Irrigation installers and pool and garden contractors need a manual globe valve for 1 inch cold-water lines. It has to shut off a branch completely and also hold a part-open setting for months. It is screwed between two threaded pipes in line, which carry it, often in a cramped box below ground where it stays damp and is seldom looked at. The user turns it with the fingers, or from above with a long forked valve key. Clockwise shuts it.

Sealing parts that wear must be replaceable from above while the pipes stay connected. Normal opening must not be able to wind the working parts out of a line under pressure. A user who leans on the key should not ruin the seal at the first attempt.

This is a middle-priced trade product: cost matters, but a valve that leaks in a buried box costs its owner more than the valve did. The maker is a brass foundry with its own machine shop. It has no forging or drawing presses, and assembly is by hand.

| Item | Target or limit |
|---|---|
| Yearly volume | 20,000 |
| Pipe connections | two 1 inch NPT female, coaxial |
| Medium | cold water, up to 40 °C |
| Working pressure | 10 bar |
| Shell test pressure | 15 bar |
| Smallest open passage | area of a 20 mm bore |
| Torque to shut against 10 bar | 4 N m at most |
| Shut to fully open | 3 to 7 turns |
| Length, end to end | 115 mm at most |
| Overall height, fully open | 180 mm at most |
| Mass | 1.25 kg at most |

**Design reasoning**

**What the water and the key do to the valve**

A 20 mm bore has 314 mm², so every section of the open waterway must exceed that. The shut valve must hold 10 bar (1 MPa), and the shell 15 bar. The other load is the user: 4 N m at the handle becomes thrust on the seat, and all of it returns through the drive thread and bonnet into the body.

**1. A low seat, with the outlet straight off the chamber**

The seat is horizontal, 13 mm below the pipe axis. Water enters, turns down behind an upright chamber, runs through a belly under it and rises through the seat. The outlet opens directly into the chamber. A symmetrical S-shaped partition would need a curved duct on both sides of the seat; this layout needs one on the inlet side only.

The inlet face is 60.5 mm from the stem axis: 27 mm of chamber, 16.5 mm of passage and 17 mm of thread. The outlet face is at 46 mm, so the length is 106.5 mm. A pipe enters 16.8 mm when wrench-tight, so the outlet holds 17 mm of thread too. With its face 4.5 mm further in, it would have only about 12.5 mm.

Flow comes from under the disc. When the valve is shut, packing and gasket see only outlet pressure. The price is that the stem must hold the disc down against the water.

**2. Seat bore and lift are settled together**

A 22 mm bore gives 380 mm². A lift of a quarter of the bore, 5.5 mm, would normally be enough, but the nut that holds the rubber disc hangs below it. Its 12.7 mm hexagon covers 140 mm² and would leave 240 mm² in the bore, which fails. So the disc rises until the nut is out of the bore. The stud's end is 12.1 mm below the seat when shut and 5 mm above it when open.

**3. One thread drives, holds and sets the number of turns**

The stem carries a 5/8-8 stub Acme thread with a 3.175 mm lead. Travel is 5.5 × 3.175 = 17.5 mm. A two-start thread of the same pitch would take 2.75 turns, under the minimum; a 1.5 mm pitch would take nearly 12.

The lead angle is atan(3.175 / (π × 14.9)) = 3.9°. Greased brass at a friction coefficient of 0.15 has a friction angle near 9° on these flanks, so the thread holds its setting.

The stem rises. A non-rising stem would save 17.5 mm of height, but needs a travelling nut that is kept from turning, and the height limit does not call for it. At full opening a cone above the stem's thread meets a back seat in the bonnet, so the stem cannot be wound out.

**4. The disc stands still while the stem turns**

The seat is a flat land from 22.6 to 29 mm across, 259 mm² in area. Water on its 25.8 mm mean circle pushes with 523 N. Pressing the land at twice the water pressure adds about 520 N, so the thrust is about 1,040 N.

- Disc fixed to the stem: wet rubber at a coefficient of 0.3 adds 1,040 × 0.3 × 12.9 mm = 4.0 N m to the thread's 1.7 N m. That exceeds the limit and scuffs the rubber.
- Disc on a swivel: thrust passes through a 6 mm pivot, which adds 1,040 × 0.15 × 2 mm = 0.3 N m. The total is about 2.1 N m before packing drag.

The stem's head sits in a cup on the swivel stud, under a snap ring, with 0.35 mm of play so that the disc can settle square.

**5. Rubber in a brass cup**

The disc is nitrile, 80 Shore A, 33 mm across and 5 mm thick. It overlaps the land by 2 mm a side. The holder's skirt backs its edge over the full thickness. If a key forces the disc down, the skirt meets the cone round the seat after the rubber has sunk about 2.3 mm, and brass takes the excess.

**6. A screwed bonnet that lets the disc through**

Four bolts a valve would mean 80,000 bolts and tapped holes a year. One 1-1/2-16 thread replaces them. Its minor diameter, about 36.4 mm, passes the 35.6 mm holder, so the whole working set lifts out with the body in the line.

A 0.8 mm fibre gasket seals the rim. At 50 N m the clamp force is 50 / (0.2 × 0.0381) = 6.6 kN. A 15 bar test over the gasket's full 46.5 mm circle takes off 2.5 kN, leaving about 7.6 MPa on the 528 mm² gasket face. Shut at 4 N m with 10 bar in the outlet, it loses 2.0 + 1.7 kN, leaving about 5.5 MPa. How far the fibre relaxes over years is to be tested.

**7. Packing that can be taken up**

A moulded nitrile ring seals on the smooth 12.5 mm shank. Fully open, the stem's thread stops 2.75 mm below it. A gland and packing nut squeeze it, with 2 mm of nut travel in hand before the nut's thread reaches the cast neck.

**Making the pieces, at 20,000 a year**

- *Body, bonnet, handle:* sand-cast brass CC754S, which suits the foundry and forms the hollow waterway with a core. Body and bonnet lie on their sides, each with one core. Draft, fillets and machining stock in the ports and on the seat are drawn; stock on the rim, the port faces and the bonnet's machined surfaces must still be added. Seat, bonnet thread and rim are turned in one chucking so that they run true.
- *Stem, gland, disc holder:* turned from C360 rod. The stem's square is milled.
- *Packing nut, swivel stud:* sawn from C360 hexagon bar and turned, so the spanner flats come with the stock.
- *Seat disc, gasket:* cut from sheet on steel-rule dies, so both are plain rings of stock thickness.
- *Packing:* compression moulded.
- *Bought:* 5/16-18 brass jam nut for the handle; brass washer and nylon-insert lock nut for the disc; stainless snap ring DIN 7993 B16.

**Putting it together**

1. Set the stem's head in the swivel stud. Open the snap ring over the stem and push it into its groove through a split sleeve.
2. Add holder, seat disc, washer and lock nut, holding the stud by its hexagon.
3. Grease the drive thread and screw the stem into the bonnet from below.
4. Push the gasket on to the bonnet's register.
5. Back the disc off the seat and screw the bonnet into the body to 50 N m.
6. Fit packing, gland and packing nut.
7. Fit the handle and its nut, with removable thread compound.
8. Test the seat shut and the shell open.

**Check against the brief**

| Target | Verdict |
|---|---|
| Volume, middle price | process suits 20,000; not costed, which is due before release |
| Two coaxial 1 NPT ports | met, 17 mm of thread in each for a pipe that enters 16.8 mm when wrench-tight; the outlet's joint is to be tested |
| Water to 40 °C | met, nitrile serves to about 100 °C and brass beyond |
| Shut tight at 10 bar | to be tested |
| Shell at 15 bar | to be tested; the belly's flat sides, as clamped strips about 25 mm wide, see 0.5 × 1.5 × (25/3)² = 52 MPa |
| Passage of a 20 mm bore | met, 380 mm² at the seat |
| 4 N m to shut | 2.1 N m worked out, firm for the fingers on the 40.5 mm cross handle; packing drag and the forked key's grip to be tested |
| 3 to 7 turns | met, 5.5 |
| Length 115 mm | met, 106.5 mm |
| Height 180 mm | met, 162 mm open, 144 mm shut |
| Mass 1.25 kg | met, about 1.1 kg |
| Service from above | the layout allows it; handle and packing nut come off first, then a slotted socket, still to be designed, turns the bonnet by its ribs |
| Stem captive | met, by the back seat; the bonnet's loosening torque, once its gasket has settled, must be measured against a key forced open, and the bonnet locked if the key can turn it |
| Holds a part-open setting | the thread locks itself on paper; months in service to be tested |
| Leaning on the key | to be tested; the skirt stops the rubber at about 2.3 mm, 46 per cent of its thickness; if that cuts it, the skirt must be longer |

Weak spots still open:

- At 4 N m against 10 bar the seat sinks only about 0.4 mm into the rubber, 8 per cent, which is light for a rubber seal. This is an estimate to be tested; if the seat weeps, the land must be narrower. The land still carries (2,000 − 523) / 259 = 5.7 MPa, over five times the water pressure.
- The bonnet's neck is 2.1 mm thick at the thread's run-out and 1.55 mm at the packing box, thin for a sand casting. A thicker wall round the box would need a larger packing nut, and must come if trial castings leak.
- The cone under the seat is thicker than the 3 mm walls round it, so it cools later and may turn porous. First castings must be cut open there, and a chill added if they show pores.
- Yellow brass can lose zinc in aggressive water. Red brass would last longer there. The buyer must say what soil and water, pool water included, the valve will meet before the alloy is settled.

design.py (build123d, millimetres) builds the pieces and their assembly, and ends with product, the parts list, where each made piece names the folder of its shop programs. Its other words: bodies: what moves as one, the first standing still; joins: how the copies of a body hold; joints: a tree, each at 0 in the pose drawn; holds_by: the pair that keeps a setting, or hand, or load; flexible: thin and springy; stops: copies that meet at the end of a range; order: each copy with the way it comes from, and how far; show: about six seconds of the product at work; stands: false if it is held, hung or bolted down; mounted: what a wall, door or bench holds; yearly: how many are made in a year; spec: the ratings, loads, sizes and flows of such a product; lead: screwed in along its way.

FILE: design.py
"""Manual irrigation globe valve, 1 inch, cast brass, with a rising stem and a swivel disc. It is drawn shut."""
from functools import cache
from math import asin, atan, degrees, radians, sqrt, tan

from build123d import *


INCH = 25.4
DRAFT, BREAK, LEAD_IN = 1.5, 0.3, 1
BASE = (Align.CENTER, Align.CENTER, Align.MIN)

# Body: z = 0 under the belly, the outlet toward -y
PIPE_Z, OUTLET_Y, INLET_Y = 45, 46, 60.5
HEX_AF, HEX_R, HEX_CHAMFER, HEX_BACK, HEX_EDGE = 41, 2, 30, 1.5, 1.5
OUTLET_HEX_L, INLET_HEX_L, PORT_OD = 10.5, 12, 40
# Ports: 1-11.5 NPT, ASME B1.20.1; the diameters are those at the face
NPT_MAJOR, NPT_MINOR, NPT_PITCH, NPT_TAPER, NPT_ANGLE, NPT_TIP = 33.15, 29.77, INCH / 11.5, 1 / 16, 60, 0.13
NPT_L, NPT_START, NPT_TURNS, NPT_MOUTH = 17.5, 0.6, 8, 35
INLET_NPT_L = 17  # like the outlet, whose core flares over its last 1 mm, it takes a wrench-tight pipe, L1 + L3 of the standard
CHAMBER_D, CHAMBER_Z, CHAMBER_DISH, CHAMBER_R = 54, 26.5, 5, 4
SHOULDER_Z, SHOULDER_FALL, SHOULDER_R = 68.5, 1.5, 3.5
THROAT_D, THROAT_R = 45.5, 1
RIM_D, RIM_H, RIM_Z, RIM_FALL = 48.5, 3.5, 74.5, 0.5
BELLY_FRONT, BELLY_BACK, BELLY_FRONT_R, BELLY_BACK_R, BELLY_EDGE = 25, 51, 26, 24, 5
NOSE_D, NOSE_R = 46.5, 17
BELLY_BLEND, OUTLET_BLEND, INLET_BLEND = 3, 4, 1.5
WALL, CORE_R, ROOF_Z = 3, 2, 64
SEAT_Z, SEAT_BORE, SEAT_D, SEAT_H = 32, 22, 29, 4  # a flat land on a 45 degree cone
FLARE_D, FLARE_Z = 32, 24
ENTRY_D, ENTRY_L = 38.6, 2.5  # counterbore that starts the bonnet square
CORED_PORT, CORED_THROAT, CORED_SEAT, SEAT_STOCK = 26, 33, 19, 1.5

# Bonnet: z = 0 under the flange
FLANGE_D, FLANGE_H, FLANGE_RISE, FLANGE_R = 47, 2.5, 1.5, 0.8
NECK_D, NECK_H, NECK_BLEND = 21, 28.5, 1.5
RIBS, RIB_D, RIB_H, RIB_SLOPE, RIB_ANGLE = 4, 28.5, 15, 40, 48
RIB_TIP_W, RIB_ROOT_W, RIB_R, RIB_EDGE, RIB_BLEND = 3.5, 5, 1.4, 1, 1.2
BONNET_H, RECESS_D, RECESS_L = 38.5, 29, 3
SPIGOT_D, SPIGOT_PITCH, SPIGOT_L = 1.5 * INCH, INCH / 16, 11  # 1-1/2-16 UN
SPIGOT_RELIEF_D, SPIGOT_RELIEF_L, SPIGOT_CHAMFER = 35.8, 1.85, 30
CAP_D, CAP_PITCH, CAP_L = 7 / 8 * INCH, INCH / 20, 7  # 7/8-20 UNEF
CAP_RELIEF_D, CAP_LEAD_IN = 20.6, 0.8
BOX_D, BOX_L, GUIDE_D = 17.5, 9, INCH / 2  # packing box and stem guide
GASKET_D, GASKET_T = 46.5, 0.8
REGISTER_D, REGISTER_L = 38.2, 1  # the gasket sits snugly on it; it clears the body's counterbore

# Drive thread, 5/8-8 stub Acme
ACME_D, LEAD, ACME_ANGLE, ACME_TIP, ACME_L = 15.8, INCH / 8, 29, 1.3, 24
ACME_ROOT, ACME_BORE, ACME_NUT_ROOT = 13.5, 14, 16.4
NUT_THREAD_TOP, RUNOUT_D, RUNOUT_L, TURNS = 21, 16.8, 5, 5.5

# Stem: z = 0 under its pivot
STEM_D, SHOULDER_L, STEM_L = 12.5, 86.5, 102.5
TIP_D, TIP_PITCH, TIP_CHAMFER = 5 / 16 * INCH, INCH / 18, 0.9  # 5/16-18 UNC
TIP_RELIEF_D, TIP_RELIEF_L = 6.1, 2.15
SQUARE, SQUARE_D, SQUARE_L = 8.5, 11.4, 6.5
HEAD_D, HEAD_H = 15.7, 2
PIVOT_D, PIVOT_H = 6, 0.5  # takes the thrust, so that the disc stands still on the seat

# Handle: z = 0 under the hub
SPAN, ARM_T, ARM_TIP_W, ARM_ROOT_W, HANDLE_ANGLE = 40.5, 6, 11.5, 13.5, 79
ARM_ROOT_R, ARM_TIP_R, ARM_EDGE = 4, 1.2, 0.7
HUB_W, HUB_H, HUB_R = 16.5, 3, 1
SQUARE_PLAY, PILOT_D = 0.1, 9

# Packing nut, gland and packing
CAP_AF, CAP_H, CAP_FACE_D, CAP_CHAMFER, CAP_ABOVE_FLANGE, CAP_ANGLE = 28, 14, 27, 30, 30.5, 16
CAP_TOP, CAP_HOLE, CAP_RUNOUT_D, CAP_RUNOUT_L = 2.5, 12.8, 22.6, 2.65
GLAND_PLAY = 0.2
PACKING_H, PACKING_SQUEEZE, PACKING_GRIP, PACKING_BEVEL = 6, 0.7, 0.2, (1, 2.4)

# Swivel disc
DISC_D, DISC_BORE, DISC_T = 33, 11, 5  # nitrile of 80 Shore A; it fills the holder's cup
SEAT_SQUEEZE, WASHER_SQUEEZE = 0.6, 0.8  # how far each sinks into the disc when fully tight
HOLDER_D, HOLDER_T, HOLDER_HOLE, HOLDER_CHAMFER = 35.6, 3, 12.1, 1  # the holder passes through the body's thread
COLLAR_D, COLLAR_LEAD_IN, STUD_L = 12, 0.7, 19.5
WASHER_SEAT_D, WASHER_SEAT_L = 8.5, 1.3  # centres the washer
SWIVEL_AF, SWIVEL_FACE_D, SWIVEL_H, SWIVEL_FLOOR, SWIVEL_PLAY = 21, 20.5, 8.5, 2.5, 0.35
CUP_D, WIRE, RING_GAP, RING_GROOVE_D, RING_GROOVE_R = 16, 1.6, 7, 17.6, 0.9  # snap ring DIN 7993 B16 and its groove

# Bought, all 5/16 inch: jam nut, ASME B18.2.2; nylon-insert lock nut, ASME B18.16.6; flat washer, ASME B18.21.1
NUT_AF, NUT_H, NUT_FACE_D, NUT_CHAMFER, NUT_ANGLE = INCH / 2, 3 / 16 * INCH, 12, 30, 50
LOCK_H, LOCK_HEX_H, LOCK_R = 11 / 32 * INCH, INCH / 4, 1
WASHER_D, WASHER_BORE, WASHER_T = 17.5, 8.7, 1.65  # type A narrow

# Places
BONNET_Z = RIM_Z + GASKET_T
RELIEF_TOP = -REGISTER_L - (REGISTER_D - SPIGOT_RELIEF_D) / 2
SPIGOT_TOP = RELIEF_TOP - SPIGOT_RELIEF_L
CAP_Z = BONNET_Z + CAP_ABOVE_FLANGE
BOX_Z = BONNET_Z + BONNET_H - BOX_L
GLAND_H = CAP_Z + CAP_H - CAP_TOP - BOX_Z - PACKING_H
DISC_Z = SEAT_Z - SEAT_SQUEEZE
HOLDER_Z = DISC_Z + DISC_T + HOLDER_T
COLLAR_L = HOLDER_T + DISC_T - WASHER_SQUEEZE
STUD_THREAD = -COLLAR_L - WASHER_SEAT_L - TIP_RELIEF_L
STEM_Z = HOLDER_Z + SWIVEL_FLOOR
# Once the play is taken up, the cone on the stem's head meets the ring and wedges it into its groove
RING_Z = SWIVEL_FLOOR + HEAD_H + SWIVEL_PLAY + WIRE / sqrt(2) - (CUP_D - HEAD_D) / 2
HANDLE_Z = STEM_Z + SHOULDER_L
# Fully open, the cone above the stem's thread meets the back seat in the bonnet
BACK_SEAT = NUT_THREAD_TOP + RUNOUT_L
ACME_TOP = BONNET_Z + BACK_SEAT + (ACME_BORE - STEM_D) / 2 - TURNS * LEAD - STEM_Z
# The stem's groove lies half a lead from the bonnet's
NUT_GROOVE_END = NUT_THREAD_TOP + LEAD / 2
MESH = BONNET_Z + NUT_GROOVE_END + LEAD * (0.5 + (HANDLE_ANGLE - RIB_ANGLE) / 360)
STEM_GROOVE_END = ACME_TOP + (MESH - STEM_Z - ACME_TOP) % LEAD
# How deep each turn of a port's groove starts, and where the last one ends
NPT_DEPTHS = [NPT_START + k * NPT_PITCH for k in range(NPT_TURNS + 1)]
# Each port's face, with z pointing into the body
OUTLET = Plane((0, -OUTLET_Y, PIPE_Z), x_dir=(0, 0, 1), z_dir=(0, 1, 0))
INLET = Plane((0, INLET_Y, PIPE_Z), x_dir=(0, 0, 1), z_dir=(0, -1, 0))


def slope(angle):
    return tan(radians(angle))


def outline(*corners):
    """A face through corners (u, v), or (u, v, radius) where it is rounded."""
    with BuildSketch() as sketch:
        Polygon(*[c[:2] for c in corners], align=None)
        for u, v, radius in (c for c in corners if len(c) == 3):
            fillet(sketch.vertices().sort_by_distance((u, v, 0))[0], radius)
    return sketch.sketch


def turned(*corners):
    """The solid that an outline of (radius, z) sweeps about z."""
    with BuildPart() as part:
        with BuildSketch(Plane.XZ):
            add(outline(*corners))
        revolve(axis=Axis.Z)
    return part.part


def corner_chamfer(flats, face_d, angle):
    """The ring that is turned off a hexagon's corners above z = 0."""
    reach = flats / sqrt(3) + 1
    return turned((face_d / 2, 0), (reach, 0), (reach, (reach - face_d / 2) * slope(angle)))


def hexagon(flats, height, face_d, angle):
    with BuildPart() as part:
        with BuildSketch():
            RegularPolygon(flats / 2, 6, major_radius=False)
        extrude(amount=height)
        with Locations(Location(), Location((0, 0, height), (180, 0, 0))):
            add(corner_chamfer(flats, face_d, angle), mode=Mode.SUBTRACT)
    return part.part


def ring(outer, bore, height):
    with BuildPart() as part:
        Cylinder(outer / 2, height, align=BASE)
        Hole(bore / 2)
    return part.part


def groove_turn(root_d, open_d, tip, angle, lead, taper=0):
    """One turn of a right-hand thread's groove, from z = 0 on +x."""
    half = tip / 2 + abs(open_d - root_d) / 2 * slope(angle / 2)
    with BuildPart() as turn:
        with BuildLine():
            Helix(lead, lead, root_d / 2, cone_angle=-degrees(atan(taper / 2)))
        with BuildSketch(Plane.XZ):
            add(outline((root_d / 2, -tip / 2), (open_d / 2, -half), (open_d / 2, half), (root_d / 2, tip / 2)))
        sweep(is_frenet=True)
    return turn.part


def acme_groove(root_d, open_d, end, length):
    """The turns of an Acme groove that ends at height end."""
    turn = groove_turn(root_d, open_d, ACME_TIP, ACME_ANGLE, LEAD)
    return [Pos(0, 0, end - k * LEAD) * turn for k in range(1, int(length / LEAD) + 3)]


def npt_groove():
    """The turns of a port's groove, each narrower than the one before."""
    return [Pos(0, 0, z) * groove_turn(NPT_MAJOR - z * NPT_TAPER, NPT_MINOR - z * NPT_TAPER - NPT_TIP, NPT_TIP, NPT_ANGLE, NPT_PITCH, NPT_TAPER)
            for z in NPT_DEPTHS[:-1]]


def port_hexagon(length):
    """A pipe end as cast: a hexagon whose back slopes down into the neck."""
    corner, neck = HEX_AF / sqrt(3), PORT_OD / 2
    with BuildPart() as part:
        with BuildSketch() as section:
            RegularPolygon(HEX_AF / 2, 6, major_radius=False)
            fillet(section.vertices(), HEX_R)
        extrude(amount=length + WALL)
        add(turned((0, 0), (corner, 0), (corner, length - HEX_BACK), (neck + BREAK, length, CORE_R),
                   (neck - 1, length + WALL), (0, length + WALL)), mode=Mode.INTERSECT)
        fillet(part.edges(Select.NEW), HEX_EDGE)
    return part.part


@cache
def chamber():
    """The upright chamber with its throat."""
    r, throat = CHAMBER_D / 2, THROAT_D / 2
    return turned((0, CHAMBER_Z - CHAMBER_DISH), (r, CHAMBER_Z, CHAMBER_R), (r, SHOULDER_Z - SHOULDER_FALL, SHOULDER_R),
                  (throat, SHOULDER_Z, THROAT_R), (throat, RIM_Z), (0, RIM_Z))


def belly(inset=0):
    """The duct from the inlet down under the chamber; with an inset, the room in it."""
    half, front, back = PORT_OD / 2 - inset, inset - BELLY_FRONT, BELLY_BACK - inset
    with BuildPart() as part:
        with BuildSketch(Plane.YZ):
            add(outline((front, inset, BELLY_FRONT_R - inset), (back, inset, BELLY_BACK_R - inset), (back, RIM_Z), (front, RIM_Z)))
        extrude(amount=half + 1, both=True, taper=DRAFT)
        # Round nose
        with BuildSketch() as plan:
            Circle(NOSE_D / 2 - inset)
            Rectangle(NOSE_D, INLET_Y, align=(Align.CENTER, Align.MIN))
            Rectangle(2 * half, 4 * INLET_Y, mode=Mode.INTERSECT)
            fillet(plan.vertices().filter_by(lambda v: v.Y < 0), NOSE_R - inset)
        extrude(amount=RIM_Z, mode=Mode.INTERSECT)
        # Round top over the pipe's axis
        with BuildSketch(Plane.XZ), Locations((0, PIPE_Z)):
            Circle(half)
            Rectangle(2 * half, PIPE_Z + 1, align=(Align.CENTER, Align.MAX))
        extrude(amount=INLET_Y, both=True, mode=Mode.INTERSECT)
        fillet([part.edges().sort_by_distance((x, (front + back) / 2, 0))[0] for x in (-half, half)], BELLY_EDGE - inset)
    return part.part


@cache
def body_outside():
    under = RIM_Z - RIM_H
    with BuildPart() as part:
        add(chamber())
        with BuildSketch(OUTLET.offset(WALL)):
            Circle(PORT_OD / 2)
        extrude(amount=OUTLET_Y - CHAMBER_D / 4)
        fillet(part.edges(Select.NEW), OUTLET_BLEND)
        add(belly())
        fillet(part.edges(Select.NEW), BELLY_BLEND)
        add(OUTLET * port_hexagon(OUTLET_HEX_L))
        add(INLET * port_hexagon(INLET_HEX_L))
        fillet(part.edges(Select.NEW).filter_by(lambda e: e.center().Z < CHAMBER_Z), INLET_BLEND)
        add(turned((0, under), (THROAT_D / 2 - 1, under - RIM_FALL), (RIM_D / 2, under), (RIM_D / 2, RIM_Z - BREAK),
                   (RIM_D / 2 - BREAK, RIM_Z), (0, RIM_Z)))
    return part.part


@cache
def body_room():
    """The waterway as cored: down the belly, up through the seat and out of the chamber."""
    r, bore, crest = CHAMBER_D / 2 - WALL, PORT_OD / 2 - WALL, SEAT_Z + SEAT_STOCK
    with BuildPart() as part:
        # Inlet passage behind and under the chamber's wall
        add(belly(WALL))
        add(chamber(), mode=Mode.SUBTRACT)
        fillet(part.edges(Select.NEW), WALL)
        # Boss for the inlet's thread
        add(INLET * turned((0, 0), (PORT_OD / 2 + INLET_NPT_L, 0), (PORT_OD / 2, INLET_NPT_L, WALL), (0, INLET_NPT_L)), mode=Mode.SUBTRACT)
        fillet(part.edges(Select.NEW), WALL / 2)
        add(INLET * Cylinder(CORED_PORT / 2, INLET_NPT_L + WALL, align=BASE, mode=Mode.PRIVATE))
        # Raised seat, flared from below to keep its wall even, then chamber and throat
        add(turned((0, CHAMBER_Z / 2), (FLARE_D / 2, CHAMBER_Z / 2), (FLARE_D / 2, FLARE_Z), (CORED_SEAT / 2, FLARE_Z + (FLARE_D - CORED_SEAT) / 2),
                   (CORED_SEAT / 2, crest + BREAK), (SEAT_D / 2 - SEAT_STOCK, crest), (SEAT_D / 2 + SEAT_H, SEAT_Z - SEAT_H, CORE_R),
                   (r, CHAMBER_Z + WALL, CORE_R), (r, ROOF_Z - RIM_FALL, CORE_R / 2), (CORED_THROAT / 2, ROOF_Z), (CORED_THROAT / 2, RIM_Z), (0, RIM_Z)))
        add(OUTLET * turned((0, 0), (CORED_PORT / 2, 0), (CORED_PORT / 2, NPT_L - 1), (bore, NPT_L, CORE_R / 2),
                            (bore, OUTLET_Y - bore), (0, OUTLET_Y - bore)))
    return part.part


def make_body():
    sink, deep = (NPT_MOUTH - NPT_MINOR) / 2, NPT_DEPTHS[-1]
    under, entry = CHAMBER_Z - CHAMBER_DISH, RIM_Z - ENTRY_L
    with BuildPart() as body:
        add(body_outside())
        add(body_room(), mode=Mode.SUBTRACT)
        # Ports: countersink, taper bore, thread and corner chamfer
        with Locations(OUTLET, INLET):
            add(turned((0, 0), (NPT_MOUTH / 2, 0), *[((NPT_MINOR - z * NPT_TAPER) / 2, z) for z in (sink, deep)], (0, deep)), mode=Mode.SUBTRACT)
            for turn in npt_groove():
                add(turn, mode=Mode.SUBTRACT)
            add(corner_chamfer(HEX_AF, HEX_AF, HEX_CHAMFER), mode=Mode.SUBTRACT)
        # Seat bore, seat face and the thread for the bonnet
        add(turned((0, under), (SEAT_BORE / 2, under), (SEAT_BORE / 2, SEAT_Z - BREAK), (SEAT_BORE / 2 + BREAK, SEAT_Z),
                   (SPIGOT_D / 2, SEAT_Z), (SPIGOT_D / 2, entry - (ENTRY_D - SPIGOT_D) / 2), (ENTRY_D / 2, entry),
                   (ENTRY_D / 2, RIM_Z), (0, RIM_Z)), mode=Mode.SUBTRACT)
    return body.part


@cache
def bonnet_outside():
    """Flange, neck and ribs, which stay as cast."""
    r, neck = RIB_D / 2, NECK_D / 2
    with BuildPart() as ribs:
        with BuildSketch(), PolarLocations(0, RIBS):
            add(outline((0, -RIB_ROOT_W / 2), (r, -RIB_TIP_W / 2, RIB_R), (r, RIB_TIP_W / 2, RIB_R), (0, RIB_ROOT_W / 2)))
        extrude(amount=NECK_H)
        add(turned((0, 1), (r + 1, 1), (r + 1, RIB_H - slope(RIB_SLOPE)), (0, RIB_H + r * slope(RIB_SLOPE))), mode=Mode.INTERSECT)
        fillet(ribs.edges().filter_by(lambda e: e.center().Z > RIB_H - 1 and abs((e % 0.5).Z) < 0.9), RIB_EDGE)
    with BuildPart() as part:
        add(turned((0, 0), (FLANGE_D / 2, 0), (FLANGE_D / 2, FLANGE_H, FLANGE_R), (neck, FLANGE_H + FLANGE_RISE, NECK_BLEND),
                   (neck, NECK_H), (0, NECK_H)))
        add(ribs.part)
        fillet(part.edges(Select.NEW), RIB_BLEND)
    return part.part


def make_bonnet():
    spigot, cap, bore = SPIGOT_D / 2, CAP_D / 2, ACME_BORE / 2
    mouth, box = RECESS_L - SPIGOT_L, BONNET_H - BOX_L
    with BuildPart() as bonnet:
        add(bonnet_outside())
        # Gasket register with its lead-in, relief and threaded spigot
        add(turned((0, 0), (REGISTER_D / 2, 0), (REGISTER_D / 2, -REGISTER_L), (SPIGOT_RELIEF_D / 2, RELIEF_TOP),
                   (SPIGOT_RELIEF_D / 2, SPIGOT_TOP), (spigot, SPIGOT_TOP),
                   (spigot, LEAD_IN * slope(SPIGOT_CHAMFER) - SPIGOT_L), (spigot - LEAD_IN, -SPIGOT_L), (0, -SPIGOT_L)))
        # Thread for the packing nut with its relief
        add(turned((0, NECK_H), (CAP_RELIEF_D / 2, NECK_H), (CAP_RELIEF_D / 2, BONNET_H - CAP_L), (cap, BONNET_H - CAP_L),
                   (cap, BONNET_H - CAP_LEAD_IN), (cap - CAP_LEAD_IN, BONNET_H), (0, BONNET_H)))
        # Recess, drive thread, run-out, back seat, guide and packing box
        add(turned((0, -SPIGOT_L), (RECESS_D / 2, -SPIGOT_L), (RECESS_D / 2, mouth), (bore + LEAD_IN, mouth), (bore, mouth + LEAD_IN),
                   (bore, NUT_THREAD_TOP), (RUNOUT_D / 2, NUT_THREAD_TOP), (RUNOUT_D / 2, BACK_SEAT), (bore, BACK_SEAT),
                   (GUIDE_D / 2, BACK_SEAT + bore - GUIDE_D / 2), (GUIDE_D / 2, box), (BOX_D / 2, box),
                   (BOX_D / 2, BONNET_H - LEAD_IN), (BOX_D / 2 + BREAK, BONNET_H), (0, BONNET_H)), mode=Mode.SUBTRACT)
        for turn in acme_groove(ACME_NUT_ROOT, ACME_BORE - BREAK, NUT_GROOVE_END, NUT_THREAD_TOP - mouth):
            add(turn, mode=Mode.SUBTRACT)
    return bonnet.part


def make_stem():
    r, head, crest, tip = STEM_D / 2, HEAD_D / 2, ACME_D / 2, TIP_D / 2
    start, top = ACME_TOP - ACME_L, SHOULDER_L + SQUARE_L
    with BuildPart() as stem:
        # Pivot, head, neck, thread blank and shank
        add(turned((0, 0), (PIVOT_D / 2, 0), (PIVOT_D / 2 + PIVOT_H, PIVOT_H), (head - BREAK, PIVOT_H), (head, PIVOT_H + BREAK),
                   (head, HEAD_H), (r, HEAD_H + head - r),
                   (r, start), (crest, start + crest - r), (crest, ACME_TOP - crest + r), (r, ACME_TOP),
                   (r, SHOULDER_L - BREAK), (r - BREAK, SHOULDER_L), (0, SHOULDER_L)))
        # Square that drives
        with BuildSketch(Plane.XY.offset(SHOULDER_L)):
            Circle(SQUARE_D / 2)
            Rectangle(SQUARE, SQUARE, rotation=45, mode=Mode.INTERSECT)
        extrude(amount=SQUARE_L)
        # Threaded tip with its relief
        add(turned((0, top), (TIP_RELIEF_D / 2, top), (TIP_RELIEF_D / 2, top + TIP_RELIEF_L), (tip, top + TIP_RELIEF_L),
                   (tip, STEM_L - TIP_CHAMFER), (tip - TIP_CHAMFER, STEM_L), (0, STEM_L)))
        for turn in acme_groove(ACME_ROOT, ACME_D + BREAK, STEM_GROOVE_END + LEAD, ACME_L + LEAD):
            add(turn, mode=Mode.SUBTRACT)
    return stem.part


@cache
def handle_casting():
    with BuildPart() as part:
        with BuildSketch(Plane.XY.offset(HUB_H + ARM_T)) as cross:
            with PolarLocations(0, 4):
                Polygon((0, -ARM_ROOT_W / 2), (SPAN / 2, -ARM_TIP_W / 2), (SPAN / 2, ARM_TIP_W / 2), (0, ARM_ROOT_W / 2), align=None)
            roots, tips = cross.vertices().group_by(lambda v: round(Vector(v).length))
            fillet(roots, ARM_ROOT_R)
            fillet(tips, ARM_TIP_R)
        extrude(amount=-ARM_T, taper=DRAFT)
        fillet(part.edges().filter_by(Plane.XY), ARM_EDGE)
        with BuildSketch(Plane.XY.offset(HUB_H + ARM_EDGE)):
            RectangleRounded(HUB_W, HUB_W, HUB_R, rotation=45)
        extrude(amount=-HUB_H - ARM_EDGE, taper=DRAFT)
        fillet(part.edges().group_by(Axis.Z)[0], ARM_EDGE)
    return part.part

def make_handle():
    with BuildPart() as handle:
        add(handle_casting())
        # Square hole with its pilot
        with BuildSketch():
            Circle(PILOT_D / 2)
            Rectangle(SQUARE + SQUARE_PLAY, SQUARE + SQUARE_PLAY, rotation=45)
        extrude(amount=HUB_H + ARM_T, mode=Mode.SUBTRACT)
    return handle.part


def make_packing_nut():
    r, ceiling = CAP_D / 2, CAP_H - CAP_TOP
    with BuildPart() as nut:
        add(hexagon(CAP_AF, CAP_H, CAP_FACE_D, CAP_CHAMFER))
        # Thread, run-out and the hole for the stem
        add(turned((0, 0), (r + BREAK, 0), (r, BREAK), (r, ceiling - CAP_RUNOUT_L), (CAP_RUNOUT_D / 2, ceiling - CAP_RUNOUT_L),
                   (CAP_RUNOUT_D / 2, ceiling), (CAP_HOLE / 2, ceiling), (CAP_HOLE / 2, CAP_H), (0, CAP_H)), mode=Mode.SUBTRACT)
    return nut.part


def make_gland():
    with BuildPart() as gland:
        Cylinder((BOX_D - GLAND_PLAY) / 2, GLAND_H, align=BASE)
        chamfer(gland.edges().filter_by(GeomType.CIRCLE), BREAK)
        Hole((STEM_D + GLAND_PLAY) / 2)
    return gland.part


def make_packing():
    """A ring with bevelled ends, as moulded: the gland squeezes it out to fill the box."""
    inner, outer, height = STEM_D / 2 - PACKING_GRIP, BOX_D / 2 + PACKING_GRIP, PACKING_H + PACKING_SQUEEZE
    across, along = PACKING_BEVEL
    return turned((inner + across, 0), (outer - across, 0), (outer, along), (outer, height - along),
                  (outer - across, height), (inner + across, height), (inner, height - along), (inner, along))


def make_gasket():
    return ring(GASKET_D, REGISTER_D, GASKET_T)


def make_swivel_stud():
    """z = 0 on the shoulder. A spanner holds its hexagon while the disc nut is turned."""
    cup, collar, seat, tip = CUP_D / 2, COLLAR_D / 2, WASHER_SEAT_D / 2, TIP_D / 2
    relief = STUD_THREAD + TIP_RELIEF_L
    with BuildPart() as stud:
        add(hexagon(SWIVEL_AF, SWIVEL_H, SWIVEL_FACE_D, NUT_CHAMFER))
        # Collar with its lead-in for the disc, washer seat, relief and thread
        add(turned((0, 0), (collar, 0), (collar, 2 * COLLAR_LEAD_IN - COLLAR_L), (collar - COLLAR_LEAD_IN, -COLLAR_L), (seat, -COLLAR_L),
                   (seat, relief), (TIP_RELIEF_D / 2, relief), (TIP_RELIEF_D / 2, STUD_THREAD), (tip, STUD_THREAD),
                   (tip, TIP_CHAMFER - STUD_L), (tip - TIP_CHAMFER, -STUD_L), (0, -STUD_L)))
        # Cup for the stem's head, and the ring's groove
        add(turned((0, SWIVEL_FLOOR), (cup, SWIVEL_FLOOR), (cup, SWIVEL_H - LEAD_IN), (cup + BREAK, SWIVEL_H), (0, SWIVEL_H)), mode=Mode.SUBTRACT)
        with Locations((0, 0, RING_Z)):
            Torus(RING_GROOVE_D / 2 - RING_GROOVE_R, RING_GROOVE_R, mode=Mode.SUBTRACT)
    return stud.part


def make_swivel_ring():
    gap = 2 * degrees(asin(RING_GAP / CUP_D))
    with BuildPart() as wire:
        Torus(CUP_D / 2, WIRE / 2, major_angle=360 - gap)
    return wire.part


def make_disc_holder():
    """A cup, open downward, that backs the disc's edge over its whole height; z = 0 on its back."""
    r, bore, rim = HOLDER_D / 2, DISC_D / 2, -HOLDER_T - DISC_T
    with BuildPart() as holder:
        add(turned((0, 0), (r - HOLDER_CHAMFER, 0), (r, -HOLDER_CHAMFER), (r, rim + BREAK), (r - BREAK, rim),
                   (bore + BREAK, rim), (bore, rim + BREAK), (bore, -HOLDER_T), (0, -HOLDER_T)))
        Hole(HOLDER_HOLE / 2)
    return holder.part


def make_seat_disc():
    return ring(DISC_D, DISC_BORE, DISC_T)


def make_washer():
    return ring(WASHER_D, WASHER_BORE, WASHER_T)


def make_nut():
    with BuildPart() as nut:
        add(hexagon(NUT_AF, NUT_H, NUT_FACE_D, NUT_CHAMFER))
        Hole(TIP_D / 2)
    return nut.part


def make_lock_nut():
    with BuildPart() as nut:
        add(hexagon(NUT_AF, LOCK_HEX_H, NUT_FACE_D, NUT_CHAMFER))
        # Crown round the nylon ring
        Cylinder(NUT_FACE_D / 2, LOCK_H, align=BASE)
        fillet(nut.edges().group_by(Axis.Z)[-1], LOCK_R)
        Hole(TIP_D / 2)
    return nut.part


if __name__ == "__main__":
    assembly = Compound(children=[
        Location() * make_body(),  # Body-1
        Location((0, 0, RIM_Z)) * make_gasket(),  # Gasket-1
        Location((0, 0, BONNET_Z), RIB_ANGLE) * make_bonnet(),  # Bonnet-1
        Location((0, 0, BOX_Z - PACKING_SQUEEZE / 2)) * make_packing(),  # Packing-1
        Location((0, 0, BOX_Z + PACKING_H)) * make_gland(),  # Gland-1
        Location((0, 0, CAP_Z), CAP_ANGLE) * make_packing_nut(),  # Packing nut-1
        Location((0, 0, STEM_Z), HANDLE_ANGLE) * make_stem(),  # Stem-1
        Location((0, 0, HANDLE_Z), HANDLE_ANGLE) * make_handle(),  # Handle-1
        Location((0, 0, HANDLE_Z + HUB_H + ARM_T), NUT_ANGLE) * make_nut(),  # Handle nut-1
        Location((0, 0, HOLDER_Z)) * make_swivel_stud(),  # Swivel stud-1
        Location((0, 0, HOLDER_Z + RING_Z)) * make_swivel_ring(),  # Swivel ring-1
        Location((0, 0, HOLDER_Z)) * make_disc_holder(),  # Disc holder-1
        Location((0, 0, DISC_Z)) * make_seat_disc(),  # Seat disc-1
        Location((0, 0, HOLDER_Z - COLLAR_L - WASHER_T)) * make_washer(),  # Disc washer-1
        Location((0, 0, HOLDER_Z - COLLAR_L - WASHER_T), (180, 0, 0)) * make_lock_nut(),  # Disc nut-1
    ])


def thread(male, d, pitch, start, end):
    return {"male": male, "d": d, "pitch": pitch, "from": [0, 0, start], "to": [0, 0, end]}


UP, DOWN, OPEN = [0, 0, 1], [0, 0, -1], 360 * TURNS
CASTING = {"material": "brass CC754S", "finish": "#ab9868 brass"}
ROD = {"material": "brass C360", "finish": "brass"}
NITRILE = {"material": "rubber NBR", "finish": "black rubber"}

product = {
    "name": "Manual irrigation globe valve, 1 inch",
    "yearly": 20000,
    "pieces": {
        "Body": {"folder": "body", **CASTING, "threads": [thread(False, SPIGOT_D, SPIGOT_PITCH, RIM_Z - ENTRY_L, ROOF_Z)]},
        "Bonnet": {"folder": "bonnet", **CASTING, "threads": [thread(True, SPIGOT_D, SPIGOT_PITCH, SPIGOT_TOP, -SPIGOT_L),
                                                              thread(True, CAP_D, CAP_PITCH, BONNET_H - CAP_L, BONNET_H)]},
        "Gasket": {"folder": "gasket", "material": "card", "finish": "#7a2014 fibre"},
        "Packing": {"folder": "packing", **NITRILE},
        "Gland": {"folder": "gland", **ROD},
        "Packing nut": {"folder": "packing_nut", **ROD, "threads": [thread(False, CAP_D, CAP_PITCH, 0, CAP_H - CAP_TOP - CAP_RUNOUT_L)]},
        "Stem": {"folder": "stem", **ROD, "threads": [thread(True, TIP_D, TIP_PITCH, SHOULDER_L + SQUARE_L + TIP_RELIEF_L, STEM_L)]},
        "Handle": {"folder": "handle", **CASTING},
        # This nut is also locked with removable thread compound
        "Handle nut": {"bought": "hexagon jam nut 5/16-18 UNC, brass", **ROD, "threads": [thread(False, TIP_D, TIP_PITCH, 0, NUT_H)]},
        "Swivel stud": {"folder": "swivel_stud", **ROD, "threads": [thread(True, TIP_D, TIP_PITCH, STUD_THREAD, -STUD_L)]},
        "Swivel ring": {"bought": "round wire snap ring DIN 7993 B16, in a bore 16, wire 1.6, stainless", "material": "stainless spring steel 301",
                        "finish": "stainless steel", "flexible": True},
        "Disc holder": {"folder": "disc_holder", **ROD},
        "Seat disc": {"folder": "seat_disc", **NITRILE},
        "Disc washer": {"bought": "flat washer 5/16 inch, 8.7 x 17.5 x 1.65, brass", "material": "brass C260", "finish": "brass"},
        # This nut's nylon ring is drawn as one with its brass
        "Disc nut": {"bought": "nylon-insert lock nut 5/16-18 UNC, brass", **ROD, "threads": [thread(False, TIP_D, TIP_PITCH, 0, LOCK_H)]},
    },
    "bodies": {
        "shell": ["Body-1", "Gasket-1", "Bonnet-1", "Packing-1", "Gland-1", "Packing nut-1"],
        "stem": ["Stem-1", "Handle-1", "Handle nut-1"],
        "disc": ["Swivel stud-1", "Swivel ring-1", "Disc holder-1", "Seat disc-1", "Disc washer-1", "Disc nut-1"],
    },
    "joins": [["Swivel ring-1", "Swivel stud-1", "snap"]],
    "joints": [
        # The greased drive thread locks itself, and holds a setting together with the packing
        {"name": "handle", "type": "screw", "on": "shell", "moves": "stem", "at": [0, 0, BONNET_Z], "axis": UP, "pitch": LEAD,
         "range": [0, OPEN], "holds_by": ["Packing-1", "Stem-1"]},
        # The stem's head also has end play under the snap ring
        {"name": "swivel", "type": "hinge", "on": "stem", "moves": "disc", "at": [0, 0, STEM_Z], "axis": UP},
    ],
    "stops": [
        {"joint": "handle", "at": 0, "between": ["Seat disc-1", "Body-1"]},
        {"joint": "handle", "at": OPEN, "between": ["Stem-1", "Bonnet-1"]},
    ],
    "order": [
        {"group": "spindle", "steps": [
            {"put": ["Stem-1"]},
            {"put": ["Swivel stud-1"], "from": DOWN, "travel": 25},
            # The ring is opened over the stem, then squeezed into the cup through a split sleeve
            {"put": ["Swivel ring-1"], "from": UP, "travel": 105},
            *[{"put": [copy], "from": DOWN, "travel": 25} for copy in ("Disc holder-1", "Seat disc-1", "Disc washer-1", "Disc nut-1")]]},
        {"group": "top", "steps": [
            {"put": ["@spindle"]},
            {"put": ["Bonnet-1"], "from": UP, "travel": 85, "lead": LEAD, "at": [0, 0, BONNET_Z]},
            {"put": ["Gasket-1"], "from": DOWN, "travel": 60}]},
        {"put": ["Body-1"]},
        # The bonnet is screwed in, to 50 N m on the gasket, with the disc backed off the seat
        {"put": ["@top"], "from": UP, "travel": 60},
        *[{"put": [copy], "from": UP, "travel": 45} for copy in ("Packing-1", "Gland-1", "Packing nut-1", "Handle-1", "Handle nut-1")],
    ],
    "show": [{"move": {"handle": OPEN}, "seconds": 3}, {"move": {"handle": 0}, "seconds": 3}],
    "stands": False,
    "mounted": ["Body-1"],
    "spec": {
        "size": [None, None, 145],
        "grams": 1110,
        "mates": [["Body-1", "1 NPT"]],
        "loads": [{"in": "Body-1", "bar": 10.3}, {"joint": "handle", "newton_metres": 4}],
        "flows": [{"of": "water", "bar": 10.3, "in": [0, INLET_Y - WALL, PIPE_Z], "out": [0, WALL - OUTLET_Y, PIPE_Z],
                   "open": {"handle": OPEN}, "shut": {"handle": 0}, "bore": 20}],
    },
}
